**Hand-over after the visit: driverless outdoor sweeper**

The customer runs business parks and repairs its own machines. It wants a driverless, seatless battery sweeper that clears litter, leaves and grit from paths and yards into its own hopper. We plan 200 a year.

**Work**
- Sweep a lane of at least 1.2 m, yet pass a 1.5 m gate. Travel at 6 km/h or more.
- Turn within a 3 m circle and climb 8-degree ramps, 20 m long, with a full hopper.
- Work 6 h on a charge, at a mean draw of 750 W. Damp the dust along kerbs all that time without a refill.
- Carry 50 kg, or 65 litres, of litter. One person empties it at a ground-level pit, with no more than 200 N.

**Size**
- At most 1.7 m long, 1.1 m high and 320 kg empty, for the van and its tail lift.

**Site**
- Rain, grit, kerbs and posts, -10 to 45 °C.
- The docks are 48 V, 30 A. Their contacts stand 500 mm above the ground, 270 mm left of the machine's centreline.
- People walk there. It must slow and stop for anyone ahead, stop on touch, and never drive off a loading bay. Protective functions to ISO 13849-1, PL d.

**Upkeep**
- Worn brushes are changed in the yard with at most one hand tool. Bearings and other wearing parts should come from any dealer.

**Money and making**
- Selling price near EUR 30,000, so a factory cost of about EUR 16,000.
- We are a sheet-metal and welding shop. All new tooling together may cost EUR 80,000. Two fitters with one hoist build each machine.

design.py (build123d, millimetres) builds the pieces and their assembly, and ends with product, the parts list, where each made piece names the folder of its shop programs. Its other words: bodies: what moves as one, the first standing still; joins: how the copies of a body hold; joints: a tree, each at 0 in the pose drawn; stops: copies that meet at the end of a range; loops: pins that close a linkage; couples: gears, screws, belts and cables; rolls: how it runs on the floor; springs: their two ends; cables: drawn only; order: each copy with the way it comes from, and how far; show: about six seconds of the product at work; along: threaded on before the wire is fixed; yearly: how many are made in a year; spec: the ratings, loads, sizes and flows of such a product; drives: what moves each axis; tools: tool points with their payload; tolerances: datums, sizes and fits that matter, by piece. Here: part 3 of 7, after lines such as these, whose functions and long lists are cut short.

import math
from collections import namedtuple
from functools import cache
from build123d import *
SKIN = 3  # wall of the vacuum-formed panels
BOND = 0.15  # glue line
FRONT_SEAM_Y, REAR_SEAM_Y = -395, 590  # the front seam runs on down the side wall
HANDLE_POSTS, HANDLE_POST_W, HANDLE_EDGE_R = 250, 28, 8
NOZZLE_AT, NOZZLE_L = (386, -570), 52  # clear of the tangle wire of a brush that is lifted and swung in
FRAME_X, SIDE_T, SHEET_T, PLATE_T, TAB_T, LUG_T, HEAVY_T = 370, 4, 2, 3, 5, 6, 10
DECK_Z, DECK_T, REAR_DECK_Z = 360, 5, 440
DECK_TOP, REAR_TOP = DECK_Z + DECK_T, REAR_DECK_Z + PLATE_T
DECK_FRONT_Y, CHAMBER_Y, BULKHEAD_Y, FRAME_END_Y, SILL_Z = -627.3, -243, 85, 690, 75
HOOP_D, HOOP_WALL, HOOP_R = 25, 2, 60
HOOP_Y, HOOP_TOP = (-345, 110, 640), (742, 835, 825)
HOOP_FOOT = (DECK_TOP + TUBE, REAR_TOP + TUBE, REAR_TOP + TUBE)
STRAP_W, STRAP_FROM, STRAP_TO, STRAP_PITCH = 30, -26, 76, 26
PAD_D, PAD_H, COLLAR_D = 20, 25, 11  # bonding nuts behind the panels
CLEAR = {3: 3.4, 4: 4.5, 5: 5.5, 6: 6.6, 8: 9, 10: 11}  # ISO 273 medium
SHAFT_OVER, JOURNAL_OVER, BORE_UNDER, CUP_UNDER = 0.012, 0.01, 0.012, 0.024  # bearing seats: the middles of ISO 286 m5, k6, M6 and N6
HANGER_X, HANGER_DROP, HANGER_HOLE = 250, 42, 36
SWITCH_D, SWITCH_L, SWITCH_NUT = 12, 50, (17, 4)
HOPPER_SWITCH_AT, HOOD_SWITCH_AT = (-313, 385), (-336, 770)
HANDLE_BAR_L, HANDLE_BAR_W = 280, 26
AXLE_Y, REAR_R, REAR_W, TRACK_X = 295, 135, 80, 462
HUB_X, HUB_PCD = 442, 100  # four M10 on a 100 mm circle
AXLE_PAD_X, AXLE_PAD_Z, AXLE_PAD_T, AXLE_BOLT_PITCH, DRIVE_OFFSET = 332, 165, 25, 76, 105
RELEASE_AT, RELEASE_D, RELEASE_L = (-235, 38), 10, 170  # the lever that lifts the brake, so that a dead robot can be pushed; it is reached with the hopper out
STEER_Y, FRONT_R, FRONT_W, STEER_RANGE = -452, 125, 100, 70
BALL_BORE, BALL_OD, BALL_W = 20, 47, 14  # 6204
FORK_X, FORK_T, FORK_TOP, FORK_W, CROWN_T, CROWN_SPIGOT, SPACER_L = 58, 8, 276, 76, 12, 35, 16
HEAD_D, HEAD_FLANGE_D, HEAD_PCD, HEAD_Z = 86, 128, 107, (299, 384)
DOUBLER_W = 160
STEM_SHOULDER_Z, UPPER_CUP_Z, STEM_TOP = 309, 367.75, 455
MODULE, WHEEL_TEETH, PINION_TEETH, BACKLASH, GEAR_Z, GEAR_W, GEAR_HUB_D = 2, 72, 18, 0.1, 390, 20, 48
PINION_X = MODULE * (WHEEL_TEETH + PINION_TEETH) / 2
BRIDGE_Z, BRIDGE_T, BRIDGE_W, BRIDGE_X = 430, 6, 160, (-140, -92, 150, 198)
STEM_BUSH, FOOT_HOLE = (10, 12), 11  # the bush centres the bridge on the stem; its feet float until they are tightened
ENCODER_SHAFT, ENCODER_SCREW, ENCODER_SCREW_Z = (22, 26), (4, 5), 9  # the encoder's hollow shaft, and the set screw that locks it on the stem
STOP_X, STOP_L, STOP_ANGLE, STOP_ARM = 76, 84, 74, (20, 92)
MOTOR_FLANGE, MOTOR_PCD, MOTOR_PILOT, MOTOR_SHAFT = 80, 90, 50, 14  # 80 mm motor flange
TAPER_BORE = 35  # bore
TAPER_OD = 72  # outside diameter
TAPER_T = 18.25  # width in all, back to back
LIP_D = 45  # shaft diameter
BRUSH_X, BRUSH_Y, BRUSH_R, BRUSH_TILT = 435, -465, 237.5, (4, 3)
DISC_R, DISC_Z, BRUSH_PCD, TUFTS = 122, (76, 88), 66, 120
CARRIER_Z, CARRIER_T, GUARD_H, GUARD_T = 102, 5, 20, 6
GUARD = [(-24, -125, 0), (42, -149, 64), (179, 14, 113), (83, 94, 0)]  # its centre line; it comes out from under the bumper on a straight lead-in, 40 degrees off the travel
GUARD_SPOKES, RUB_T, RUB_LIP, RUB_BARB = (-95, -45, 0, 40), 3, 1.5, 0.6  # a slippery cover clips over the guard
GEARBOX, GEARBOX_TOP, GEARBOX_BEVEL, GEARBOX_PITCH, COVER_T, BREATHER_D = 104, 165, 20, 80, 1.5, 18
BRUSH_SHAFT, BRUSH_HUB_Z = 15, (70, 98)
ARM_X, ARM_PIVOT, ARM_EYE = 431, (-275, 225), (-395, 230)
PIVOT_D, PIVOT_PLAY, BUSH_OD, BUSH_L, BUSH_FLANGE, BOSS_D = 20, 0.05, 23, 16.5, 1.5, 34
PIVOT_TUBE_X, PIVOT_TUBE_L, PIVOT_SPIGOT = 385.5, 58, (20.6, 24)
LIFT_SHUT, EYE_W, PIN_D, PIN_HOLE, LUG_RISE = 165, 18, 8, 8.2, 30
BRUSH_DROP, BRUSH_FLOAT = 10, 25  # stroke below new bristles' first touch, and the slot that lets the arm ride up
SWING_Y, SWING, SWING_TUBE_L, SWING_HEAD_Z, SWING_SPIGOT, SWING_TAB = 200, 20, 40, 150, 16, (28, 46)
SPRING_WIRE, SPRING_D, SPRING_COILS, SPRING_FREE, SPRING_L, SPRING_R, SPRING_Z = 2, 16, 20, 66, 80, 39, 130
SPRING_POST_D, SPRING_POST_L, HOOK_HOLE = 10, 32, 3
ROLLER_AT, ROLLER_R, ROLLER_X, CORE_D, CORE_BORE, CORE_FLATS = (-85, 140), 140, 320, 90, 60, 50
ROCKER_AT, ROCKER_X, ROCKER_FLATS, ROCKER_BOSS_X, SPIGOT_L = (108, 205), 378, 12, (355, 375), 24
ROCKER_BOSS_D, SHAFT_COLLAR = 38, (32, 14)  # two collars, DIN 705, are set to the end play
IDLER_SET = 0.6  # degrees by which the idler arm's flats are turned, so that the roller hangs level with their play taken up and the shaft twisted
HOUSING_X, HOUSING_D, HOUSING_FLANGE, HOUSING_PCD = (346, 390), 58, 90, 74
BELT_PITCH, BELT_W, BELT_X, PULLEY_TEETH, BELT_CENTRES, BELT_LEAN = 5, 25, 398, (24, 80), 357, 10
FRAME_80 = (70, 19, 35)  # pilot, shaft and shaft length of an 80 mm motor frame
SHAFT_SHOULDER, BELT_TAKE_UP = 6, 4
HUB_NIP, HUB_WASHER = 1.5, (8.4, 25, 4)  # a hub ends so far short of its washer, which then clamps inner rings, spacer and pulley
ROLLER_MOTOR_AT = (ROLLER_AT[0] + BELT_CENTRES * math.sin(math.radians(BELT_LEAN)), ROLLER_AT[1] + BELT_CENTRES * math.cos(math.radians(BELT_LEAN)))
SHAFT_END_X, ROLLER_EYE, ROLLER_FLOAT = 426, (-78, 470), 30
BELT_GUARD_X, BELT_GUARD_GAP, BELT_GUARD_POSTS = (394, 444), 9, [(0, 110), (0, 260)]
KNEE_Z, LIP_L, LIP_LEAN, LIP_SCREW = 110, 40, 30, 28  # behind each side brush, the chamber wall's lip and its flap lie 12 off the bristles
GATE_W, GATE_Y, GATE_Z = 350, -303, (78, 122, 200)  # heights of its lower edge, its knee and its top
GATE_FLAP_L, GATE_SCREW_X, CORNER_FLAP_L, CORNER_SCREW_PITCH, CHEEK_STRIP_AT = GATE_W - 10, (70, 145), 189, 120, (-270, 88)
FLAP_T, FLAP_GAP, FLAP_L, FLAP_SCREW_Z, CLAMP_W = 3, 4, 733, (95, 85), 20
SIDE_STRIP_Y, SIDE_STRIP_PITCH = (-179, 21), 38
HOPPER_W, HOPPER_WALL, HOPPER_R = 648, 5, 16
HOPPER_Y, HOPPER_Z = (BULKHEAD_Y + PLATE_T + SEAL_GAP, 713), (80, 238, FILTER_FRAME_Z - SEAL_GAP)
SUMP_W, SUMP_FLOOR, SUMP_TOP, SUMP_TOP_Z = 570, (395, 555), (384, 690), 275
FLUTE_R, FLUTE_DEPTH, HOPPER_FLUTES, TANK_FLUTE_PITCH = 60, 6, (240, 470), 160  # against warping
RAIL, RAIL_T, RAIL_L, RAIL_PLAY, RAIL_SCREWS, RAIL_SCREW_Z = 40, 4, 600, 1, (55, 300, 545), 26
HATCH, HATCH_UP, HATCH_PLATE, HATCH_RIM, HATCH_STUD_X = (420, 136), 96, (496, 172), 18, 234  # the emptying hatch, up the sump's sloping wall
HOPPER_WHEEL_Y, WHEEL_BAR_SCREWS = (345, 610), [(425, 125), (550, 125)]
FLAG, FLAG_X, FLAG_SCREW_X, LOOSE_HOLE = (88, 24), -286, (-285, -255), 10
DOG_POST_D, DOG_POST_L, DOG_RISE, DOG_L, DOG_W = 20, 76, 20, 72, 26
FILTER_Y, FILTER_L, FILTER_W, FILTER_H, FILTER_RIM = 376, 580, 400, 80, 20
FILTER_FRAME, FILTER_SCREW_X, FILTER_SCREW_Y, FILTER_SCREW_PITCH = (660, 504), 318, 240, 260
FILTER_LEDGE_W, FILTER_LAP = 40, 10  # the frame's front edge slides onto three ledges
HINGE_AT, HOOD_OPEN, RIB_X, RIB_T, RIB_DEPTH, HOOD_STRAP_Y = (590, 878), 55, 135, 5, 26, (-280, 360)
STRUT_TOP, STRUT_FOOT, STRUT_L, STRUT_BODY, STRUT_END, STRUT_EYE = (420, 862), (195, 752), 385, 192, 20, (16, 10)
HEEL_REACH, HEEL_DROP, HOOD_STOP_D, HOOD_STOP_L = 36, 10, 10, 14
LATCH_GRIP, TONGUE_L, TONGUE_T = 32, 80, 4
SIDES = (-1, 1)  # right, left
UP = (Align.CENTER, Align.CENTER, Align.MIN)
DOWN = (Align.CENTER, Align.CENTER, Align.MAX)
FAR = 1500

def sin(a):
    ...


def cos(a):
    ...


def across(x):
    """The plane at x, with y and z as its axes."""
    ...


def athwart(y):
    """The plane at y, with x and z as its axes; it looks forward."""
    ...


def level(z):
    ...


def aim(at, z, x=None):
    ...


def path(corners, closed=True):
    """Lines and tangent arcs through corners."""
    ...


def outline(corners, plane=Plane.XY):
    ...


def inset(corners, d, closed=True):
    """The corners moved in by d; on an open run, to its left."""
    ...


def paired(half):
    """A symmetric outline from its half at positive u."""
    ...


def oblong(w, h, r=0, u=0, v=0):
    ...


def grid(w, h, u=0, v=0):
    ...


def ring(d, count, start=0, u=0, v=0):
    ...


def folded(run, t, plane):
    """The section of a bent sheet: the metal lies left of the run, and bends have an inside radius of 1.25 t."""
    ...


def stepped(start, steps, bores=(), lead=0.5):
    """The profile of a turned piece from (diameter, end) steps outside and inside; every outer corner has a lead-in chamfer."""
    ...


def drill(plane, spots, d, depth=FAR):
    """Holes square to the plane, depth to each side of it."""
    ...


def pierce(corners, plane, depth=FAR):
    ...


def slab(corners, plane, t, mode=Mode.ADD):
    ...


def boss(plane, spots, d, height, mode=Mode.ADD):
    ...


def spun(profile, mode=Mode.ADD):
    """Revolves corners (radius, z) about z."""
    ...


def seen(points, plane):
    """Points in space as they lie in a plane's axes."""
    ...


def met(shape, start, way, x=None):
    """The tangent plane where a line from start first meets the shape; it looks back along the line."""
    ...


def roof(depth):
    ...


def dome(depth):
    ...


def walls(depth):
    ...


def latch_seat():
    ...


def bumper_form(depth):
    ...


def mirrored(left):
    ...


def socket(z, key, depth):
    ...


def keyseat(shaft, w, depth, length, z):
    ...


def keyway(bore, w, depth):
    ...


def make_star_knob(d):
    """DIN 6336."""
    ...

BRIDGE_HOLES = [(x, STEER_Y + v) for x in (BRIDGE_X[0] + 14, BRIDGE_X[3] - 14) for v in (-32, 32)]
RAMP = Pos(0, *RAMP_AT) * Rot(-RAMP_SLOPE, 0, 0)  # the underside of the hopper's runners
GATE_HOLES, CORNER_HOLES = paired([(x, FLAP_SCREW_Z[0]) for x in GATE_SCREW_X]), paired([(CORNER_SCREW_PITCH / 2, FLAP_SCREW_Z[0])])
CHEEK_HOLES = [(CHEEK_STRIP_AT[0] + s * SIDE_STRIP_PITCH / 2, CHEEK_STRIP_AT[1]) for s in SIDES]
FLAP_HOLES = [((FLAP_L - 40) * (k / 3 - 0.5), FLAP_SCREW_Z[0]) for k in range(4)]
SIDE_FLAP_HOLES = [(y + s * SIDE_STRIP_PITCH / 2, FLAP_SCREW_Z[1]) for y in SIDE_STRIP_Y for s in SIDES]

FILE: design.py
def make_sensor_flag():
    """The steel that the hopper's inductive sensor looks for."""
    with BuildPart() as flag:
        slab(oblong(*FLAG, 4, FLAG_X, HOPPER_SWITCH_AT[1]), athwart(0), COVER_T)
        drill(athwart(0), [(x, HOPPER_SWITCH_AT[1]) for x in FLAG_SCREW_X], CLEAR[6])
    return flag.part


@cache
def make_filter_ledge():
    reach = FILTER_Y - FILTER_FRAME[1] / 2 + FILTER_LAP - BULKHEAD_Y - PLATE_T
    with BuildPart() as ledge:
        slab(paired([(FILTER_LEDGE_W / 2, 0), (FILTER_LEDGE_W / 2, reach, 5)]), Plane.XY, -PLATE_T)
    return ledge.part


def make_axle_bracket():
    reach = FRAME_X - AXLE_PAD_X
    with BuildPart() as bracket:
        extrude(folded([(-20, 0), (reach, 0), (reach, 55)], LUG_T, athwart(0)), 55, both=True)
        drill(Plane.XY, [(0, s * AXLE_BOLT_PITCH / 2) for s in SIDES], CLEAR[10], 8)
    return bracket.part


def make_bush_housing(length, bore=BUSH_OD):
    """It is reamed for its two bushes after welding."""
    with BuildPart() as housing:
        spun(stepped(0, [(BOSS_D, length)], [(bore, length)]))
    return housing.part


def make_rocker_boss(bore=BUSH_OD):
    """Its shoulder seats on the side plate's inner face; the two bosses are reamed in line after welding."""
    start, end = ROCKER_BOSS_X
    with BuildPart() as housing:
        spun(stepped(0, [(ROCKER_BOSS_D, FRAME_X - start), (BOSS_D, end - start)], [(bore, end - start)]))
    return housing.part


def make_pivot_pin():
    collar = PIVOT_TUBE_X - BUSH_FLANGE - FRAME_X
    end = collar + PIVOT_TUBE_L + 2 * BUSH_FLANGE + 0.4
    with BuildPart() as pin:
        spun(stepped(-PIVOT_SPIGOT[1], [(PIVOT_SPIGOT[0], SIDE_T), (BOSS_D, collar), (PIVOT_D - PIVOT_PLAY, end)]))
        drill(level(end), [(0, 0)], 10, 22)
    return pin.part


@cache
def make_lug():
    """Carries the eye of an actuator; the pin is at its origin."""
    with BuildPart() as lug:
        slab([(-11, -11, 8), (30, -11, 4), (30, -LUG_RISE), (68, -LUG_RISE), (50, 11, 12), (-11, 11, 8)], across(-LUG_T / 2), LUG_T)
        drill(across(0), [(0, 0)], PIN_HOLE)
    return lug.part


def make_steering_stop():
    """A gusset under the deck; the stop arm meets its rear edge."""
    edge, foot = (STOP_X * cos(STOP_ANGLE) - STOP_ARM[0] / 2) / sin(STOP_ANGLE), FORK_TOP + 3
    with BuildPart() as stop:
        slab([(edge, foot), (edge, DECK_Z), (edge - STOP_L, DECK_Z), (edge - STOP_L, DECK_Z - 10), (edge - 16, foot)], across(-FORK_T / 2), FORK_T)
    return stop.part


@cache
def make_strap():
    with BuildPart() as strap:
        slab(oblong(STRAP_TO - STRAP_FROM, STRAP_W, 4, (STRAP_TO + STRAP_FROM) / 2), Plane.XY, -TAB_T)
        drill(Plane.XY, paired([(STRAP_PITCH / 2, 0)]), 7.8)
    return strap.part


Tab = namedtuple("Tab", "face pads slack")


def strap_seat(shape, start, way, tail):
    """A tab under two bonding nuts on the inside of a panel: its face, the planes of their pads, and the room that their lean takes."""
    middle = met(shape, start, way, tail)
    a, b = (met(shape, middle.from_local_coords((s * STRAP_PITCH / 2, 0, 20)), -middle.z_dir, tail).offset(-BOND) for s in SIDES)
    x, z = (b.origin - a.origin).normalized(), a.z_dir + b.z_dir
    seat = Plane((a.origin + b.origin) / 2, x, z - x * z.dot(x))
    slack = max(COLLAR_D / 2 * sin(p.z_dir.get_angle(seat.z_dir)) for p in (a, b))
    return Tab(seat.offset(-PAD_H - slack), dict(zip(SIDES, (a, b))), slack)


def handed(plane, side):
    """A plane of the left side, or its image on the right."""
    return Plane(*(Vector(side * v.X, v.Y, v.Z) for v in (plane.origin, plane.x_dir, plane.z_dir)))


STRAP_ROWS = [(FRONT_SEAM_Y, (475, 615), 375), (HOOP_Y[1] - 50, (575,), 385), (REAR_SEAM_Y, (505, 700), 385)]  # y, heights on the wall, x under the shoulder


@cache
def hoop_seats(k):
    y, heights, x = STRAP_ROWS[k]
    return [strap_seat(walls(SKIN), (FAR, y, z), (-1, 0, 0), (0, 1, 0)) for z in heights] + [strap_seat(roof(SKIN), (x, y, FAR), (0, 0, -1), (0, 1, 0))]


@cache
def hood_seats():
    return [strap_seat(dome(SKIN), (72, y, FAR), (0, 0, -1), (1, 0, 0)) for y in HOOD_STRAP_Y]


@cache
def bumper_seats():
    return [strap_seat(bumper_form(SKIN), (70, -FAR, DECK_Z - 12), (0, 1, 0), (1, 0, 0)), strap_seat(bumper_form(SKIN), (FAR, -428, DECK_TOP + 10), (-1, 0, 0), (0, 1, 0))]


def all_seats():
    return [*hoop_seats(0), *hoop_seats(1), *hoop_seats(2), *bumper_seats(), *hood_seats()]


# which seat, which of its two holes, and the panel that is held there
MOUNTS = [
    (0, -1, "Nose fairing"), (1, -1, "Nose fairing"), (2, -1, "Nose fairing"), (5, 1, "Rear cover"), (6, 1, "Rear cover"), (7, 1, "Rear cover"),
    (1, 1, "{} side panel"), (3, -1, "{} side panel"), (6, -1, "{} side panel"), (2, 1, "{} shoulder panel"), (4, -1, "{} shoulder panel"), (7, -1, "{} shoulder panel"),
    (8, 1, "Bumper"), (9, -1, "Bumper"), (10, -1, "Hood"), (10, 1, "Hood"), (11, -1, "Hood"), (11, 1, "Hood"),
]


def hoop_corners(k):
    """The tube's centre line runs under its straps."""
    lines = [(0, 1, HOOP_FOOT[k])]
    for seat, *_ in hoop_seats(k)[-2:]:
        n, p = seat.z_dir, seat.offset(-TAB_T - HOOP_D / 2 - 0.05).origin
        lines.append((n.X, n.Z, n.dot(p) - n.Y * HOOP_Y[k]))
    lines.append((0, 1, HOOP_TOP[k]))
    lines[0] = (0, 1, HOOP_FOOT[k] + HOOP_D / 2 * lines[1][1])
    spots = [((c * e - b * f) / (a * e - b * d), (a * f - c * d) / (a * e - b * d)) for (a, b, c), (d, e, f) in zip(lines, lines[1:])]
    return paired([spots[0], (*spots[1], HOOP_R), (*spots[2], HOOP_R)])


def make_hoop(k):
    line = Plane.XZ * Wire(path(hoop_corners(k), False))
    with BuildPart() as hoop:
        with BuildSketch(Plane(line @ 0, z_dir=line % 0)):
            Circle(HOOP_D / 2)
            Circle(HOOP_D / 2 - HOOP_WALL, mode=Mode.SUBTRACT)
        sweep(path=line)
    return hoop.part


HOOD_STOP_AT = tuple(Vector(*HINGE_AT) + Vector(HEEL_REACH, -HEEL_DROP - HOOD_STOP_D / 2).rotate(Axis.Z, -HOOD_OPEN))[:2]


def make_hood_stop():
    with BuildPart() as stop:
        Cylinder(HOOD_STOP_D / 2, HOOD_STOP_L, align=UP)
    return stop.part


def make_hoop_lug(k, spot, hole, t):
    """A plate that saddles a hoop's top and reaches to a hole at spot."""
    bar = Vector(HOOP_Y[k], HOOP_TOP[k])
    way = (Vector(*spot) - bar).normalized()
    tip, side = Vector(*spot) + way * 13, Vector(-way.Y, way.X)
    with BuildPart() as lug:
        slab([(p.X, p.Y, r) for p, r in ((bar + side * 19, 0), (bar - side * 19, 0), (tip - side * 12, 10), (tip + side * 12, 10))], across(-t / 2), t)
        drill(across(0), [(bar.X, bar.Y)], HOOP_D + 0.2)
        drill(across(0), [spot], hole)
    return lug.part


def make_strut_lug():
    return make_hoop_lug(1, STRUT_FOOT, PIN_HOLE, RIB_T)


def make_switch_bracket():
    return make_hoop_lug(0, HOOD_SWITCH_AT, SWITCH_D + 0.3, PLATE_T)


def make_cable_hanger():
    top = HANGER_DROP - HOOP_D / 2
    with BuildPart() as hanger:
        slab(paired([(27, -27, 18), (27, top)]), Plane.XY, -SHEET_T)
        drill(Plane.XY, [(0, 0)], HANGER_HOLE)
    return hanger.part


def make_backing_bar():
    """Leads a handle's pull past the plastic wall: into the middle hoop, or across the hopper."""
    with BuildPart() as bar:
        slab(oblong(HANDLE_BAR_L, HANDLE_BAR_W, 6), Plane.XY, HEAVY_T)
        drill(Plane.XY, paired([(HANDLE_POSTS / 2, 0)]), 8)
    return bar.part


def make_hinge_lug():
    (y, z), bar = HINGE_AT, (HOOP_Y[2], HOOP_TOP[2])
    with BuildPart() as lug:
        slab([(y - 17, z, 9), (y - 4, z - 50, 9), (bar[0] - 14, bar[1] - 14), (bar[0] + 14, bar[1] + 14), (y, z + 17, 9)], across(-LUG_T / 2), LUG_T)
        drill(across(0), [bar], HOOP_D + 0.2)
        drill(across(0), [HINGE_AT], PIN_HOLE)
        drill(across(0), [HOOD_STOP_AT], HOOD_STOP_D + 0.2)
    return lug.part


def make_hood_rib():
    """Its nose rests on the front hoop; its swan neck passes under the rear roof panel; its heel meets the hood stop."""
    tops = []
    for seat, *_ in hood_seats():
        under = seat.offset(-TAB_T - 0.02)
        n, middle = under.z_dir, under.origin.Y
        tops += [(y, min((n.dot(under.origin) - n.X * x - n.Y * y) / n.Z for x in (RIB_X, RIB_X + RIB_T))) for y in (middle - 22, middle + 22)]
    (y, z), rest = HINGE_AT, HOOP_TOP[0] + HOOP_D / 2
    back = [(HOOP_Y[0] - 12, rest), (HOOP_Y[0] - 12, rest + 18, 5), *tops[:2], (20, 912, 300), *tops[2:], (480, 900, 20), (537, 851, 10), (568, 866, 12), (y - 6, z + 15, 10), (y + HEEL_REACH + 8, z + 6, 6)]
    heel, ear = [(y + HEEL_REACH + 8, z - HEEL_DROP, 3), (y + 12, z - HEEL_DROP, 10)], (STRUT_TOP[0] - 9, STRUT_TOP[1] - 11, 10)
    belly = [*heel, (536, 820, 30), ear, (372, tops[2][1] - RIB_DEPTH, 30), (24, 912 - RIB_DEPTH, 280), (HOOP_Y[0] + 45, rest, 20)]
    with BuildPart() as rib:
        slab(back + belly, across(-RIB_T / 2), RIB_T)
        drill(across(0), [HINGE_AT, STRUT_TOP], PIN_HOLE)
    return rib.part


def make_striker():
    """Its ramp draws the latch's tongue down."""
    bar = (HOOP_Y[0], HOOP_TOP[0])
    hook = seen([latch_seat().from_local_coords((0, s, -d)) for s, d in ((32, 52), (32, 20), (-12, 20), (-12, LATCH_GRIP - 4), (0, LATCH_GRIP - 0.4), (16, LATCH_GRIP - 0.4), (16, 44), (0, 46))], Plane.YZ)
    with BuildPart() as striker:
        slab([*hook, bar, (bar[0] + 20, bar[1] - 4)], across(-LUG_T / 2), LUG_T)
        drill(across(0), [bar], HOOP_D + 0.2)
    return striker.part


def eye(z):
    boss(across(-EYE_W / 2), [(0, z)], 19, EYE_W)


def strut_eye():
    d, t = STRUT_EYE
    slab(oblong(t, d), Plane.XY, STRUT_END / 2)
    boss(across(-t / 2), [(0, 0)], d, t)
    drill(across(0), [(0, 0)], PIN_D + 0.1)


def make_strut_body():
    end = STRUT_END + STRUT_BODY
    with BuildPart() as body:
        spun(stepped(0, [(8, STRUT_END), (18, end)]))
        strut_eye()
        drill(level(end), [(0, 0)], 8.1, STRUT_BODY - 5)
    return body.part


def make_strut_rod():
    with BuildPart() as piston:
        Cylinder(4, STRUT_L - STRUT_BODY + STRUT_END / 2, align=UP)
        strut_eye()
    return piston.part


def make_flap(length=FLAP_L, holes=FLAP_HOLES):
    with BuildPart() as flap:
        slab(paired([(length / 2, FLAP_GAP, 2), (length / 2, FLAP_SCREW_Z[0] + CLAMP_W / 2, 4)]), athwart(0), FLAP_T)
        drill(athwart(0), holes, CLEAR[6])
    return flap.part


def make_front_flap():
    """Slit into four tongues, so that a can lifts only those that it meets."""
    with BuildPart() as flap:
        add(make_flap(GATE_FLAP_L, GATE_HOLES))
        for k in (-1, 0, 1):
            pierce(oblong(FLAP_T, 2 * (GATE_Z[0] - 4), FLAP_T / 2, k * GATE_FLAP_L / 4), athwart(0))
    return flap.part


@cache
def make_corner_flap():
    return make_flap(CORNER_FLAP_L, CORNER_HOLES)


@cache
def make_cheek_flap():
    """Closes a side of the gate, from the front flap back to the corner flap."""
    top, under, front = CHEEK_STRIP_AT[1] + CLAMP_W / 2, GATE_Z[0] - 2, GATE_Y - SHEET_T - FLAP_T
    rear = [(CHAMBER_Y - SHEET_T + (KNEE_Z - z) * sin(LIP_LEAN) / cos(LIP_LEAN), z, 2) for z in (FLAP_GAP, top)]
    with BuildPart() as flap:
        slab([(front, FLAP_GAP, 2), *rear, (GATE_Y + 1, top, 2), (GATE_Y + 1, under, 2), (front, under, 2)], across(-FLAP_T / 2), FLAP_T)
        drill(across(0), CHEEK_HOLES, CLEAR[6])
    return flap.part


def make_side_flap():
    """Below the steel it runs on past the ends of the corner and rear flaps; the notch is for a worn roller's bearing housing."""
    top, under, rear = FLAP_SCREW_Z[1] + CLAMP_W / 2, SILL_Z - 2, BULKHEAD_Y + PLATE_T + FLAP_T + 2
    notch = [(-32, top, 3), (-48, 69, 8), (-86, 69, 8), (-106, top, 3)]
    with BuildPart() as flap:
        slab([(-189, FLAP_GAP, 2), (rear, FLAP_GAP, 2), (rear, under, 2), (56, under, 2), (56, top, 3), *notch, (-216, top, 3), (-216, under, 2), (-229, under, 1)], across(-FLAP_T / 2), FLAP_T)
        drill(across(0), SIDE_FLAP_HOLES, CLEAR[6])
    return flap.part


def make_clamp_strip(length=FLAP_L, holes=FLAP_HOLES):
    with BuildPart() as strip:
        slab(oblong(length, CLAMP_W, 3, 0, FLAP_SCREW_Z[0]), athwart(-FLAP_T), PLATE_T)
        drill(athwart(0), holes, CLEAR[6])
    return strip.part


def make_front_strip():
    return make_clamp_strip(GATE_FLAP_L, GATE_HOLES)


@cache
def make_corner_strip():
    return make_clamp_strip(CORNER_FLAP_L - CLAMP_W, CORNER_HOLES)


def make_side_strip():
    with BuildPart() as strip:
        slab(oblong(SIDE_STRIP_PITCH + 26, CLAMP_W, 3), Plane.XY, PLATE_T)
        drill(Plane.XY, paired([(SIDE_STRIP_PITCH / 2, 0)]), CLEAR[6])
    return strip.part


def make_nozzle():
    """It hangs along +z; the deflector at its tip fans the water out to +y, onto the ground ahead of the side brush."""
    with BuildPart() as nozzle:
        spun(stepped(-22, [(7, -12), (SWITCH_D, 0), (10, NOZZLE_L - 16), (13, NOZZLE_L)], lead=0))
        slab(ring(17 / cos(30), 6), Plane.XY, 6)
        pierce([(0, NOZZLE_L - 11), (8, NOZZLE_L - 11), (8, NOZZLE_L - 1), (0, NOZZLE_L - 9)], across(0))
    return nozzle.part


# ---------------------------------------------------------------- traction


def make_transaxle():
    """Differential, axle tubes, motor, brake and encoder, about the axle's middle"""
    with BuildPart() as axle:
        slab([(74, -82, 68), (74, 82, 68), (-DRIVE_OFFSET - 58, 56, 52), (-DRIVE_OFFSET - 58, -56, 52)], across(-42), 84)
        boss(across(-HUB_X + 14), [(0, 0)], 50, 2 * HUB_X - 28)
        for d, end in ((104, -215), (92, -255), (56, -280)):
            boss(across(0), [(-DRIVE_OFFSET, 0)], d, end)
        boss(athwart(-DRIVE_OFFSET), [RELEASE_AT], RELEASE_D, -RELEASE_L)
        for side in SIDES:
            slab(oblong(44, AXLE_BOLT_PITCH + 26, 6, side * AXLE_PAD_X), level(AXLE_PAD_Z - REAR_R), -AXLE_PAD_T)
            drill(across(side * HUB_X), [(0, 0)], 25.1, HUB_X - 44)
        drill(level(AXLE_PAD_Z - REAR_R), grid(2 * AXLE_PAD_X, AXLE_BOLT_PITCH), CLEAR[10])
    return axle.part


def make_half_shaft():
    with BuildPart() as shaft:
        spun(stepped(44.2 - HUB_X, [(25, -13.8), (124, 0), (56, 5)]))
        drill(Plane.XY, ring(HUB_PCD, 4, 45), 10, 15)
    return shaft.part


def make_rear_rim():
    """Its face for the hub is at z = 0."""
    inner, outer = TRACK_X - HUB_X - REAR_W / 2 + 4, TRACK_X - HUB_X + REAR_W / 2 - 4
    with BuildPart() as rim:
        spun([(0, 8), (28.2, 8), (28.2, 0), (68, 0), (68, inner), (78, inner), (78, outer), (71, outer), (64, 6, 3), (39, 6), (36, outer - 4, 8), (0, outer)])
        drill(Plane.XY, ring(HUB_PCD, 4, 45), CLEAR[10], 8)
    return rim.part


def make_tyre(radius, width, seat, grooves, shoulder):
    tread = [p for z in grooves for p in ((radius, z - 2.5), (radius - 5, z - 1.5), (radius - 5, z + 1.5), (radius, z + 2.5))]
    with BuildPart() as tyre:
        spun([(seat, 4 - width / 2), (seat + 8, -width / 2), (radius, -width / 2, shoulder), *tread, (radius, width / 2, shoulder), (seat + 8, width / 2), (seat, width / 2 - 4)])
    return tyre.part


# ---------------------------------------------------------------- steering

FRONT_HUB = FORK_X - SPACER_L  # half the hub's width

def make_front_rim():
    half = [(20, BALL_W - FRONT_HUB), ((BALL_OD - BORE_UNDER) / 2, BALL_W - FRONT_HUB), ((BALL_OD - BORE_UNDER) / 2, -FRONT_HUB), (31, -FRONT_HUB), (35, -22, 4), (68, -22, 4), (73, 4 - FRONT_W / 2), (80, 4 - FRONT_W / 2)]
    with BuildPart() as rim:
        spun([*half, *((c[0], -c[1], *c[2:]) for c in reversed(half))])
    return rim.part


def make_front_axle():
    """It ends short of the fork's legs, so that the screws clamp spacers and inner rings."""
    inner, end = FRONT_HUB - BALL_W, FORK_X - 0.5
    with BuildPart() as axle:
        spun(stepped(-end, [(BALL_BORE + SHAFT_OVER, -inner), (26, inner), (BALL_BORE + SHAFT_OVER, end)]))
        for side in SIDES:
            drill(level(side * end), [(0, 0)], 10, 18)
    return axle.part


def make_fork_crown():
    with BuildPart() as crown:
        slab(oblong(2 * (FORK_X + FORK_T), FORK_W), level(FORK_TOP), -CROWN_T)
        drill(level(FORK_TOP), [(0, 0)], CROWN_SPIGOT + 0.4)
    return crown.part


@cache
def make_fork_leg():
    under = FORK_TOP - CROWN_T
    with BuildPart() as leg:
        slab(paired([(22, FRONT_R - 24, 20), (FORK_W / 2, under - 50), (FORK_W / 2, under)]), across(-FORK_T / 2), FORK_T)
        drill(across(0), [(0, FRONT_R)], 10.5)
    return leg.part


def make_stop_arm():
    with BuildPart() as arm:
        slab(paired([(STOP_ARM[0] / 2, 26), (STOP_ARM[0] / 2, STOP_ARM[1], 4)]), Plane.XY, HEAVY_T)
    return arm.part


STEM_THREAD, STEM_RELIEF = (30, 1.5, GEAR_Z + GEAR_W + 2, GEAR_Z + GEAR_W + 15), (27.6, GEAR_Z + GEAR_W - 2)
STEM_KEY = (10, 5, 18, GEAR_Z + 7)  # width, depth, length, height of its middle


def make_stem():
    """The gear slides onto its seat; a short cone leads from there onto the bearings' tight seat."""
    seat, lead_in = TAPER_BORE - 0.03, 2
    profile = stepped(FORK_TOP - CROWN_T, [(CROWN_SPIGOT, FORK_TOP), (LIP_D, STEM_SHOULDER_Z), (TAPER_BORE + SHAFT_OVER, HEAD_Z[1]), (seat, STEM_RELIEF[1]),
                                           (STEM_RELIEF[0], STEM_THREAD[2]), (STEM_THREAD[0], STEM_THREAD[3]), (STEM_BUSH[0] - PIVOT_PLAY, STEM_TOP)])
    with BuildPart() as stem:
        spun([(r, z + lead_in) if (r, z) == (seat / 2, HEAD_Z[1]) else (r, z) for r, z in profile])
        keyseat(TAPER_BORE, *STEM_KEY)
    return stem.part


def make_steering_head():
    with BuildPart() as head:
        spun(stepped(HEAD_Z[0], [(HEAD_D, DECK_Z - 12), (HEAD_FLANGE_D, DECK_Z), (HEAD_D, HEAD_Z[1])], [(TAPER_OD - CUP_UNDER, STEM_SHOULDER_Z + TAPER_T), (TAPER_OD - 10, UPPER_CUP_Z), (TAPER_OD - CUP_UNDER, HEAD_Z[1])]))
        drill(Plane.XY, ring(HEAD_PCD, 4, 45), 8)
    return head.part


def gear_face(teeth):
    """Involute teeth of 20 degrees, one of them on +x."""
    pitch = MODULE * teeth / 2
    base, root, tip = pitch * cos(20), pitch - 1.25 * MODULE, pitch + MODULE

    def involute(r):
        angle = math.acos(min(base / r, 1))
        return math.tan(angle) - angle

    def point(r, k, hand):
        angle = 360 * k / teeth + hand * math.degrees((math.pi * MODULE / 2 - BACKLASH) / (2 * pitch) + involute(pitch) - involute(r))
        return Vector(r * cos(angle), r * sin(angle))

    foot, edges = max(base, root), []
    for k in range(teeth):
        for hand in SIDES:
            edges.append(Edge.make_three_point_arc(*(point(r, k, hand) for r in (foot, (foot + tip) / 2 - 0.3, tip))))
            if foot > root:
                edges.append(Edge.make_line(point(root, k, hand), point(foot, k, hand)))
        edges += [Edge.make_line(point(tip, k, -1), point(tip, k, 1)), Edge.make_line(point(root, k, 1), point(root, k + 1, -1))]
    return Face(Wire(edges))


def make_steering_gear():
    with BuildPart() as gear:
        extrude(gear_face(WHEEL_TEETH), GEAR_W, dir=(0, 0, 1))
        boss(Plane.XY, [(0, 0)], GEAR_HUB_D, UPPER_CUP_Z + TAPER_T - GEAR_Z)
        drill(Plane.XY, [(0, 0)], TAPER_BORE)
        keyway(TAPER_BORE, STEM_KEY[0], 3.3)
    return gear.part


def make_pinion():
    with BuildPart() as gear:
        extrude(gear_face(PINION_TEETH), GEAR_W + 2, dir=(0, 0, 1))
        drill(Plane.XY, [(0, 0)], MOTOR_SHAFT)
        keyway(MOTOR_SHAFT, 5, 2.3)
    return gear.part


ENCODER_HOLES = [(0, -34), (0, 34)]


def make_bridge(stock=0):
    """The seats of the motor's pilot and of the stem's bush are bored in one set-up, and give the gears their centre distance."""
    a, b, c, d = BRIDGE_X
    with BuildPart() as bridge:
        extrude(folded([(a, DECK_TOP), (b, DECK_TOP), (b, BRIDGE_Z), (c, BRIDGE_Z), (c, DECK_TOP), (d, DECK_TOP)], BRIDGE_T, athwart(0)), BRIDGE_W / 2, both=True)
        drill(Plane.XY, [(x, y - STEER_Y) for x, y in BRIDGE_HOLES], FOOT_HOLE)
        drill(Plane.XY, [(PINION_X, 0)], MOTOR_PILOT - stock)
        drill(Plane.XY, ring(MOTOR_PCD, 4, 45, PINION_X), 6)
        drill(Plane.XY, [(0, 0)], STEM_BUSH[1] - stock)
        drill(Plane.XY, ENCODER_HOLES, 5)
    return bridge.part


def make_gear_guard():
    """Closes a side of the bridge against fingers and grit."""
    left, right, top = BRIDGE_X[1] - BRIDGE_T / 2, BRIDGE_X[2] + BRIDGE_T / 2, BRIDGE_Z + BRIDGE_T / 2
    with BuildPart() as guard:
        slab([(left, DECK_TOP + 1, 2), (right, DECK_TOP + 1, 2), (right, top, 10), (left, top, 10)], athwart(SHEET_T / 2), SHEET_T)
        pierce(oblong(DOUBLER_W + 12, 2 * HEAVY_T + 4, 2, 0, DECK_TOP), athwart(0))
        drill(athwart(0), [(MODULE * WHEEL_TEETH / 2, GEAR_Z + GEAR_W / 2)], 8)  # for a grease nozzle
    return guard.part


def make_encoder():
    """With the wheel straight, a key reaches the shaft's set screw through the window in its case."""
    with BuildPart() as encoder:
        slab(oblong(24, 84, 10), Plane.XY, 4)
        boss(Plane.XY, [(0, 0)], 50, 34)
        drill(Plane.XY, [(0, 0)], ENCODER_SHAFT[0] + 0.1, ENCODER_SHAFT[1] + 0.1)
        drill(across(-25), [(0, ENCODER_SCREW_Z)], 6, 20)
        drill(Plane.XY, ENCODER_HOLES, CLEAR[5])
    return encoder.part


def make_encoder_shaft():
    with BuildPart() as shaft:
        spun(stepped(1, [ENCODER_SHAFT]))
        drill(Plane.XY, [(0, 0)], STEM_BUSH[0], 24)
        drill(across(-ENCODER_SHAFT[0] / 2), [(0, ENCODER_SCREW_Z)], ENCODER_SCREW[0], 8)
    return shaft.part


def make_flange_motor(steps, hole, pilot, journal):
    """Its flange seats on z = 0, and its shaft points down."""
    with BuildPart() as motor:
        spun(stepped(-3, [(pilot - 0.03, 0), *steps]))
        slab(oblong(MOTOR_FLANGE, MOTOR_FLANGE, 7), Plane.XY, 7)
        drill(Plane.XY, ring(MOTOR_PCD, 4, 45), hole, 7)
        drill(Plane.XY, [(0, 0)], journal + 0.1, 40)
    return motor.part


def make_motor_shaft(d, shoulder, end, journal=17, key=(5, 3, 16)):
    """The output of a bought motor, from its flange downward, with a keyseat and an M6 centre hole."""
    with BuildPart() as shaft:
        spun(stepped(-end, [(d - 0.02, -shoulder), (journal, 39.9)]))
        keyseat(d, *key, -(shoulder + end) / 2)
        drill(level(-end), [(0, 0)], 6, 14)
    return shaft.part


# ---------------------------------------------------------------- side brushes


def brush_place(side):
    lean = math.hypot(*BRUSH_TILT)
    return Pos(side * BRUSH_X, BRUSH_Y, BRUSH_R * sin(lean)) * Rot(BRUSH_TILT[0], side * BRUSH_TILT[1], 0)


def make_side_brush():
    tuft = Solid.revolve(outline([(DISC_R - 30, DISC_Z[0]), (DISC_R - 2, DISC_Z[0]), (BRUSH_R, 5), (BRUSH_R, 0), (BRUSH_R - 45, 0)], Plane.XZ), 0.7 * 360 / TUFTS, Axis.Z)
    with BuildPart() as brush:
        spun([(20.2, DISC_Z[0]), (DISC_R, DISC_Z[0]), (DISC_R, DISC_Z[1], 6), (20.2, DISC_Z[1])])
        drill(Plane.XY, ring(BRUSH_PCD, 3, 60), CLEAR[6])
        with PolarLocations(0, TUFTS):
            add(tuft)
    return brush.part


def make_brush_hub():
    low, high = BRUSH_HUB_Z
    with BuildPart() as hub:
        spun(stepped(low, [(40, DISC_Z[1]), (84, high)], [(BRUSH_SHAFT, high)]))
        keyway(BRUSH_SHAFT, 5, 2.3)
        drill(Plane.XY, ring(BRUSH_PCD, 3, 60), 6)
    return hub.part


def bevel_plane(turn):
    """One of the gearbox's four bevels; 0 looks to +x."""
    reach = (GEARBOX - GEARBOX_BEVEL) / 2
    return Plane(Rot(0, 0, turn) * aim((reach, 0, GEARBOX_TOP - GEARBOX_BEVEL / 2), (1, 0, 1), (0, 1, 0)))


BEVEL_HOLES = paired([(19, 0)])


def make_brush_motor():
    """Right-angle gear motor; the motor leaves at a corner."""
    foot = CARRIER_Z + CARRIER_T
    with BuildPart() as motor:
        slab(oblong(GEARBOX, GEARBOX), level(foot), GEARBOX_TOP - foot)
        chamfer(motor.faces().sort_by(Axis.Z)[-1].edges(), GEARBOX_BEVEL)
        boss(level(GEARBOX_TOP), [(0, 0)], BREATHER_D, 7)
        socket(GEARBOX_TOP + 7, 6, 4)
        barrel = Plane((0, 0, foot + 29), z_dir=(-1, 1, 0))
        boss(barrel, [(0, 0)], 40, 70)
        boss(barrel.offset(66), [(0, 0)], 56, 110)
        drill(level(foot), [(0, 0)], 20.1, 40)
        drill(level(foot), grid(GEARBOX_PITCH, GEARBOX_PITCH), 6, 14)
        for turn in (0, -90):
            drill(bevel_plane(turn), BEVEL_HOLES, 5, 11)
    return motor.part


@cache
def make_brush_cover_left():
    top, edge, low = GEARBOX / 2 - GEARBOX_BEVEL, GEARBOX / 2 + 1, GEARBOX_TOP - GEARBOX_BEVEL - 1
    half = top - 3
    with BuildPart() as cover:
        extrude(folded([(-half, GEARBOX_TOP + 0.5), (top - 0.5, GEARBOX_TOP + 0.5), (edge, low), (edge + 9, low)], COVER_T, athwart(0)), half, both=True)
        slab([(edge + 8, -60, 3), (edge + 46, -42, 26), (edge + 46, 42, 26), (edge + 8, 60, 3)], level(low), COVER_T)  # wing that sheds twigs
        extrude(folded([(-edge, low - 22), (-edge, low), (0.5 - top, GEARBOX_TOP + 0.5), (half, GEARBOX_TOP + 0.5)], COVER_T, across(0)), half, both=True)
        for turn in (0, -90):
            drill(bevel_plane(turn), BEVEL_HOLES, CLEAR[5] + 0.5, 3)
        drill(level(GEARBOX_TOP), [(0, 0)], BREATHER_D + 3, 5)
    return cover.part


def make_brush_cover_right():
    return mirrored(make_brush_cover_left())


def make_carrier():
    """Plate under the gear motor, with spokes for the guard and a neck to the swing tube; it is turned over for the right side."""
    half, eye = GEARBOX / 2, BOSS_D / 2 + 6
    with BuildPart() as plate:
        slab(oblong(GEARBOX, GEARBOX, 8), level(-CARRIER_T / 2), CARRIER_T)
        for angle in GUARD_SPOKES:
            slab(oblong(BRUSH_R, 22, 0, BRUSH_R / 2), Plane(Rot(0, 0, angle)).offset(-CARRIER_T / 2), CARRIER_T)
        slab([*inset(GUARD, GUARD_T / 2 + 0.1, False), (-GEARBOX, GEARBOX), (-GEARBOX, -GEARBOX)], level(-CARRIER_T / 2), CARRIER_T, Mode.INTERSECT)
        neck = [(half - 4, half - 10), (eye, SWING_Y + eye, eye), (-SWING_TAB[1] - 4, SWING_Y + eye, eye), (8 - half, half - 10)]
        slab(neck, level(-CARRIER_T / 2), CARRIER_T)
        drill(Plane.XY, [(0, 0)], 26)
        drill(Plane.XY, [(0, SWING_Y)], BOSS_D + 0.3)
        drill(Plane.XY, grid(GEARBOX_PITCH, GEARBOX_PITCH), CLEAR[6])
    return plate.part


SWING_STOP = Pos(0, SWING_Y, 0) * Rot(0, 0, 180 + SWING / 2)
SPRING_ENDS = [(SWING_STOP * Pos(SPRING_R, FORK_T / 2 + run, SPRING_Z)).position for run in (0, SPRING_L, SPRING_L + SPRING_POST_D / 2)]  # both hooks, and the post


@cache
def make_swing_stop():
    """A web between carrier and swing tube; its tab runs in the swing head's window, and the spring hooks into its hole."""
    (inner, outer), foot, top = SWING_TAB, CARRIER_Z + CARRIER_T, CARRIER_Z + SWING_TUBE_L - 1
    with BuildPart() as stop:
        slab([(BOSS_D / 2, foot), (outer, foot), (outer, SWING_HEAD_Z + LUG_T, 2), (inner, SWING_HEAD_Z + LUG_T, 2), (inner, top, 4), (BOSS_D / 2, top)], athwart(FORK_T / 2), FORK_T)
        drill(athwart(0), [(SPRING_R, SPRING_Z)], 2 * HOOK_HOLE)
    return stop.part


@cache
def make_swing_head():
    """The arm's foot; it is turned over for the right side."""
    x, y, _ = SPRING_ENDS[2]
    flank = [(SWING_STOP * Pos(r, FORK_T / 2)).position for r in (SWING_TAB[0] - 2, SWING_TAB[1] + 5)]
    with BuildPart() as head:
        slab([(x - 9, y - 26, 8), (2, y - 42, 8), (21, SWING_Y + 22, 19), (-SWING_TAB[1] - 14, SWING_Y + 22, 10), (-SWING_TAB[1] - 14, SWING_Y - 22, 20)], level(-LUG_T / 2), LUG_T)
        pierce([(p.X, p.Y, 1) for p in flank] + [(p.X, 2 * SWING_Y - p.Y, 1) for p in reversed(flank)], Plane.XY)
        drill(Plane.XY, [(0, SWING_Y)], SWING_SPIGOT + 0.3)
        drill(Plane.XY, [(x, y)], SPRING_POST_D + 0.2)
    return head.part


SWING_PIN_L = SWING_HEAD_Z - CARRIER_Z + BUSH_FLANGE + 0.4


@cache
def make_swing_pin():
    """z runs down from the swing head."""
    collar = SWING_HEAD_Z - CARRIER_Z - SWING_TUBE_L - BUSH_FLANGE
    with BuildPart() as pin:
        spun(stepped(1 - LUG_T, [(SWING_SPIGOT, 0), (BOSS_D, collar), (PIVOT_D - PIVOT_PLAY, SWING_PIN_L)]))
        drill(level(SWING_PIN_L), [(0, 0)], 10, 22)
    return pin.part


@cache
def make_spring_post():
    """Its cross hole, for the spring's hook, lies at z = 0."""
    with BuildPart() as post:
        boss(level(SWING_HEAD_Z + LUG_T - SPRING_Z), [(0, 0)], SPRING_POST_D, -SPRING_POST_L)
        drill(across(0), [(0, 0)], HOOK_HOLE)
    return post.part


def make_swing_spring():
    with BuildPart() as spring:
        Cylinder(SPRING_D / 2, SPRING_L, align=UP)
        drill(Plane.XY, [(0, 0)], SPRING_D - 2 * SPRING_WIRE)
    return spring.part


def make_guard():
    """Its plan lies in XZ."""
    with BuildPart() as guard:
        extrude(outline(inset(GUARD, GUARD_T / 2, False) + inset(GUARD, -GUARD_T / 2, False)[::-1], Plane.XZ), GUARD_H / 2, both=True)
    return guard.part


@cache
def make_guard_cover():
    """Clip-on wear profile for flat bar."""
    half, inner, outer = GUARD_H / 2, -GUARD_T / 2, GUARD_T / 2
    upper = [(outer, half), (inner, half), (inner, half - RUB_BARB), (inner - 2, half), (inner - 2, half + RUB_LIP), (outer + RUB_T, half + RUB_LIP, RUB_T)]
    line = Plane.XZ * Wire(path(GUARD, False))
    start = Plane(line @ 0, Vector(0, 1, 0).cross(line % 0), line % 0)
    with BuildPart() as cover:
        sweep(outline(upper + [(c[0], -c[1], *c[2:]) for c in reversed(upper)], start), line)
    return cover.part


FINGER_D, FINGER = 5, [(0, 0), (0, 32, 9), (36, 22, 9), (40, -15)]
FINGER_AT = Rot(0, 0, GUARD_SPOKES[1]) * Pos(88, 0, CARRIER_Z + CARRIER_T)  # it stands on a spoke, and ends over the disc inside the guard
FINGER_SKEW = 40


def make_finger():
    """Wire that strips string and tape off the brush."""
    line = Plane.XZ * Wire(path(FINGER, False))
    with BuildPart() as finger:
        with BuildSketch(Plane(line @ 0, z_dir=line % 0)):
            Circle(FINGER_D / 2)
        sweep(path=line)
    return finger.part


def make_brush_arm():
    top = Plane(brush_place(1)).offset(SWING_HEAD_Z + LUG_T + 0.02)
    n, (py, pz), (ey, ez) = top.z_dir, ARM_PIVOT, ARM_EYE
    foot = [(y, (n.dot(top.origin) - n.X * ARM_X - n.Y * y) / n.Z) for y in (ey - 9, ey + 100)]
    with BuildPart() as arm:
        slab([*foot, (py + 28, pz - 28, 22), (py + 28, pz + 30, 24), (ey - 16, ez + 15, 12)], across(-HEAVY_T / 2), HEAVY_T)
        drill(across(0), [ARM_PIVOT], BOSS_D + 0.3)
        pierce(oblong(PIN_HOLE, PIN_HOLE + BRUSH_FLOAT, PIN_HOLE / 2, ey, ez - BRUSH_FLOAT / 2), across(0))
    return arm.part


@cache
def make_lift_housing(shut, neck=24):
    """Linear actuator: its rear pin lies along x at the origin, its rod points to +z, its motor lies at -y."""
    with BuildPart() as housing:
        slab(oblong(40, 78, 19, 0, -19), level(15), 30)
        slab(oblong(EYE_W, 19), Plane.XY, 15)
        eye(0)
        boss(level(45), [(0, 0)], 30, shut - 45 - neck)
        boss(level(45), [(0, -38)], 34, 58)
        drill(across(0), [(0, 0)], PIN_D + 0.1)
        boss(level(30), [(0, 0)], EYE_W + 0.1, shut, Mode.SUBTRACT)
    return housing.part


@cache
def make_lift_rod(shut):
    with BuildPart() as push:
        spun(stepped(30 - shut, [(EYE_W, 10)]))
        drill(across(0), [(0, 0)], PIN_D + 0.1)
    return push.part


# ---------------------------------------------------------------- main roller


def make_roller():
    """Eight chevron rows of tufts on a plastic core, along z. It turns clockwise about z: a row's ends lead, and gather the litter to the middle."""
    count = 12
    step = 2 * ROLLER_X / count
    tuft = Solid.revolve(outline(oblong(ROLLER_R - CORE_D / 2 + 2, step - 5, 0, (ROLLER_R + CORE_D / 2 - 2) / 2), Plane.XZ), 9, Axis.Z)
    with BuildPart() as roller:
        Cylinder(CORE_D / 2, 2 * ROLLER_X)
        extrude(double_d(CORE_BORE + 0.4, CORE_FLATS + 0.4, Plane.XY), FAR, both=True, mode=Mode.SUBTRACT)
        with Locations(*(Pos(0, 0, (k + 0.5) * step - ROLLER_X) * Rot(0, 0, 45 * row - 5 * abs(k + 0.5 - count / 2)) for row in range(8) for k in range(count))):
            add(tuft)
    return roller.part


def double_d(d, flats, plane):
    return plane * (Face(Wire.make_circle(d / 2)) & outline(oblong(2 * d, flats))).face()


PULLEY_KEY = (6, 3.5, 22, BELT_X + BELT_W / 2 - 2)


def make_roller_hub(washer):
    """z is the distance from the robot's middle."""
    end = washer - HUB_NIP
    with BuildPart() as hub:
        spun(stepped(ROLLER_X - SPIGOT_L, [(CORE_BORE, ROLLER_X + 0.5), (64, ROLLER_X + 6), (26, HOUSING_X[0]), (BALL_BORE + JOURNAL_OVER, end)]))
        for side in SIDES:
            slab(oblong(CORE_BORE, 20, 0, 0, side * (CORE_FLATS / 2 + 10)), level(ROLLER_X + 0.5), -30, Mode.SUBTRACT)
        drill(level(end), [(0, 0)], 8, 18)
        if end > BELT_X:
            keyseat(BALL_BORE, *PULLEY_KEY)
    return hub.part


def make_bearing_housing():
    start, end = HOUSING_X
    with BuildPart() as housing:
        spun(stepped(start, [(HOUSING_D, ROCKER_X + LUG_T), (HOUSING_FLANGE, end)], [(BALL_OD - BORE_UNDER, start + BALL_W + 0.3), (41, end - BALL_W), (BALL_OD - BORE_UNDER, end)]))
        drill(Plane.XY, ring(HOUSING_PCD, 3, 90), CLEAR[6])
    return housing.part


def make_cross_shaft():
    end = ROCKER_X + LUG_T - 0.3
    with BuildPart() as shaft:
        Cylinder((PIVOT_D - PIVOT_PLAY) / 2, 2 * end)
        for a in SIDES:
            for b in SIDES:
                slab(oblong(PIVOT_D, 10, 0, 0, b * (ROCKER_FLATS / 2 + 5)), level(a * ROCKER_X), a * 10, Mode.SUBTRACT)
            drill(level(a * end), [(0, 0)], 10, 23)
    return shaft.part


def make_roller_arm(driven):
    (py, pz), (ry, rz), (my, mz), (ey, ez) = ROCKER_AT, ROLLER_AT, ROLLER_MOTOR_AT, ROLLER_EYE
    upper = [(my + 48, pz + 90, 60), (my + 48, mz + 48, 12), (my - 48, mz + 48, 12), (ey - ROLLER_FLOAT - 13, ez + 10, 12)] if driven else [(ry - 50, rz + 125, 40)]
    with BuildPart() as arm:
        slab([(ry - 50, rz - 70, 44), (py + 22, pz - 16, 18), (py + 22, pz + 24, 18), *upper], across(0), LUG_T)
        extrude(double_d(PIVOT_D + 0.1, ROCKER_FLATS + 0.1, Plane.YZ.shift_origin((0, py, pz)) * Rot(0, 0, 0 if driven else IDLER_SET)), 20, both=True, mode=Mode.SUBTRACT)
        drill(across(0), [ROLLER_AT], HOUSING_D + 0.3)
        drill(across(0), ring(HOUSING_PCD, 3, 90, ry, rz), 6)
        if driven:
            pierce(oblong(FRAME_80[0] + 0.4, FRAME_80[0] + 0.4 + BELT_TAKE_UP, FRAME_80[0] / 2 + 0.2, my, mz), across(0))
            for spot in ring(MOTOR_PCD, 4, 45, my, mz):  # slots that tension the belt
                pierce(oblong(CLEAR[6], CLEAR[6] + BELT_TAKE_UP, CLEAR[6] / 2, *spot), across(0))
            pierce(oblong(PIN_HOLE + ROLLER_FLOAT, PIN_HOLE, PIN_HOLE / 2, ey - ROLLER_FLOAT / 2, ez), across(0))
            drill(across(0), [(ry + v * sin(BELT_LEAN), rz + v * cos(BELT_LEAN)) for _, v in BELT_GUARD_POSTS], 6)
    return arm.part


def pulley_r(k):
    """HTD 5M: the tips lie 0.57 inside the pitch line."""
    return PULLEY_TEETH[k] * BELT_PITCH / (2 * math.pi) - 0.57


def make_pulley(k):
    """0 is the motor's, counterbored for its end washer; 1 is the roller's."""
    d = 2 * pulley_r(k)
    bores = [(BALL_BORE + 2 * JOURNAL_OVER, SHAFT_END_X)] if k else [(FRAME_80[1], ROCKER_X + FRAME_80[2] + 0.5), (25, SHAFT_END_X)]
    with BuildPart() as pulley:
        rim = [(d + 8, BELT_X - 1), (d, BELT_X + BELT_W + 1), (d + 8, SHAFT_END_X)]
        spun(stepped(HOUSING_X[1] if k else ROCKER_X + SHAFT_SHOULDER, [(28 if k else 32, BELT_X - 3), *rim], bores, 0))
        keyway(bores[0][0], 6, 2.8)
        if k:
            drill(Plane.XY, ring(78, 6), 28)
    return pulley.part


BELT_SPLAY = math.degrees(math.asin((pulley_r(1) - pulley_r(0)) / BELT_CENTRES))


def belt_loop(out, z):
    """The face that lies out from both pulleys: the roller's is at the origin, the motor's on +y."""
    def on(k, angle):
        return Vector(0, BELT_CENTRES * (1 - k), z) + Vector(cos(angle), sin(angle)) * (pulley_r(k) + out)

    top, bottom = [on(0, a) for a in (BELT_SPLAY, 90, 180 - BELT_SPLAY)], [on(1, a) for a in (180 - BELT_SPLAY, 270, BELT_SPLAY)]
    return Face(Wire([Edge.make_three_point_arc(*top), Edge.make_line(top[2], bottom[0]), Edge.make_three_point_arc(*bottom), Edge.make_line(bottom[2], top[0])]))


def make_belt():
    """The teeth of belt and pulleys are left out"""
    with BuildPart() as belt:
        extrude(belt_loop(1.8, BELT_X), BELT_W, dir=(0, 0, 1))
        extrude(belt_loop(0.03, BELT_X), BELT_W, dir=(0, 0, 1), mode=Mode.SUBTRACT)
    return belt.part


def make_belt_guard_rim():
    start, end = BELT_GUARD_X
    with BuildPart() as rim:
        extrude(belt_loop(BELT_GUARD_GAP + SHEET_T, start), end - start, dir=(0, 0, 1))
        extrude(belt_loop(BELT_GUARD_GAP, start), end - start, dir=(0, 0, 1), mode=Mode.SUBTRACT)
        pierce(oblong(1, 60, 0, 0, BELT_CENTRES), Plane.XY)  # where the strip's ends meet
    return rim.part


def make_belt_guard_plate():
    with BuildPart() as plate:
        extrude(belt_loop(BELT_GUARD_GAP + SHEET_T, BELT_GUARD_X[1]), SHEET_T, dir=(0, 0, 1))
        drill(Plane.XY, BELT_GUARD_POSTS, CLEAR[6])
    return plate.part


GUARD_POST_L = BELT_GUARD_X[1] - ROCKER_X - LUG_T


# ---------------------------------------------------------------- hopper, filter and fan


def hopper_form(depth):
    """A box of 86 litres, with a sump behind the axle; litter that slopes down to the mouth's sill at 35 degrees fills 76 of them."""
    (front, rear), (floor, ledge, top), r = HOPPER_Y, HOPPER_Z, 1.5 * HOPPER_R
    side = [(SUMP_TOP[0], SUMP_TOP_Z), *((y, floor, r) for y in SUMP_FLOOR), (SUMP_TOP[1], SUMP_TOP_Z)]
    with BuildPart() as sump:
        slab(inset(side, depth), across(depth - SUMP_W / 2), SUMP_W - 2 * depth)
        fillet([e for f in sump.faces().filter_by(Axis.X) for e in f.edges() if e.center().Z < ledge], HOPPER_R - depth)
    with BuildPart() as form:
        slab(inset(oblong(rear - front, top - ledge, r, (front + rear) / 2, (ledge + top) / 2), depth), across(depth - HOPPER_W / 2), HOPPER_W - 2 * depth)
        fillet([e for f in form.faces().filter_by(Axis.X) for e in f.edges()], HOPPER_R - depth)
        add(sump.part)
        fillet(form.faces().filter_by(Plane.XY).sort_by(Axis.Z)[1].inner_wires()[0].edges(), 8 + depth)
        drill(Plane.XY, paired([(HOPPER_W / 2 + FLUTE_R - FLUTE_DEPTH, y) for y in HOPPER_FLUTES]), 2 * (FLUTE_R + depth))
    return form.part


def make_clamp_post():
    with BuildPart() as post:
        Cylinder(DOG_POST_D / 2, DOG_POST_L, align=DOWN)
        drill(Plane.XY, [(0, 0)], 8, 19)
    return post.part


def make_hopper_clamp():
    """It bears on a runner's end, and its knob draws the hopper onto both seals until it seats on its post; slackened, it swings down."""
    with BuildPart() as dog:
        slab(oblong(DOG_L + DOG_W / 2, DOG_W, 12, DOG_L / 2 - DOG_W / 4), Plane.XY, FORK_T)
        drill(Plane.XY, [(0, 0)], 8.3)
    return dog.part


def hopper_fixings():
    """Each screw's seat on the hopper's skin, the metal that it holds, and its hole. Only a runner's front hole is close, so that the plastic can grow rearward."""
    seats = []
    for s in SIDES:
        seats += [(RAMP * aim((s * HOPPER_W / 2, u, RAIL_SCREW_Z), (s, 0, 0)), RAIL_T, LOOSE_HOLE if k else CLEAR[6]) for k, u in enumerate(RAIL_SCREWS)]
        seats += [(aim((s * SUMP_W / 2, *spot), (s, 0, 0)), SIDE_T, 7.5) for spot in WHEEL_BAR_SCREWS]
    return seats + [(aim((x, HOPPER_Y[0], HOPPER_SWITCH_AT[1]), (0, -1, 0)), COVER_T, CLEAR[6]) for x in FLAG_SCREW_X]


SUMP_SLOPE = Vector(0, SUMP_TOP[1] - SUMP_FLOOR[1], SUMP_TOP_Z - HOPPER_Z[0]).normalized()
HATCH_SEAT = Plane(Vector(0, SUMP_FLOOR[1], HOPPER_Z[0]) + SUMP_SLOPE * HATCH_UP, (1, 0, 0), (0, SUMP_SLOPE.Z, -SUMP_SLOPE.Y))
HATCH_STUDS = paired([(HATCH_STUD_X, 0)])


def hatch_opening(grow=0):
    return inset(oblong(*HATCH, 12), -grow)


def make_hatch():
    """Two rims keep it flat on its seal."""
    width, height = HATCH_PLATE
    with BuildPart() as hatch:
        extrude(folded(paired([(-height / 2, HATCH_RIM), (-height / 2, 0)]), COVER_T, across(0)), width / 2, both=True)
        for spot in HATCH_STUDS:  # slots, so that the plastic can grow
            pierce(oblong(LOOSE_HOLE, CLEAR[6], CLEAR[6] / 2, *spot), Plane.XY)
    return hatch.part


@cache
def make_hatch_knob():
    """DIN 6336 K, M6."""
    with BuildPart() as knob:
        add(make_star_knob(6))
        split(bisect_by=Plane.XY)
        drill(Plane.XY, [(0, 0)], 6, 12)
    return knob.part
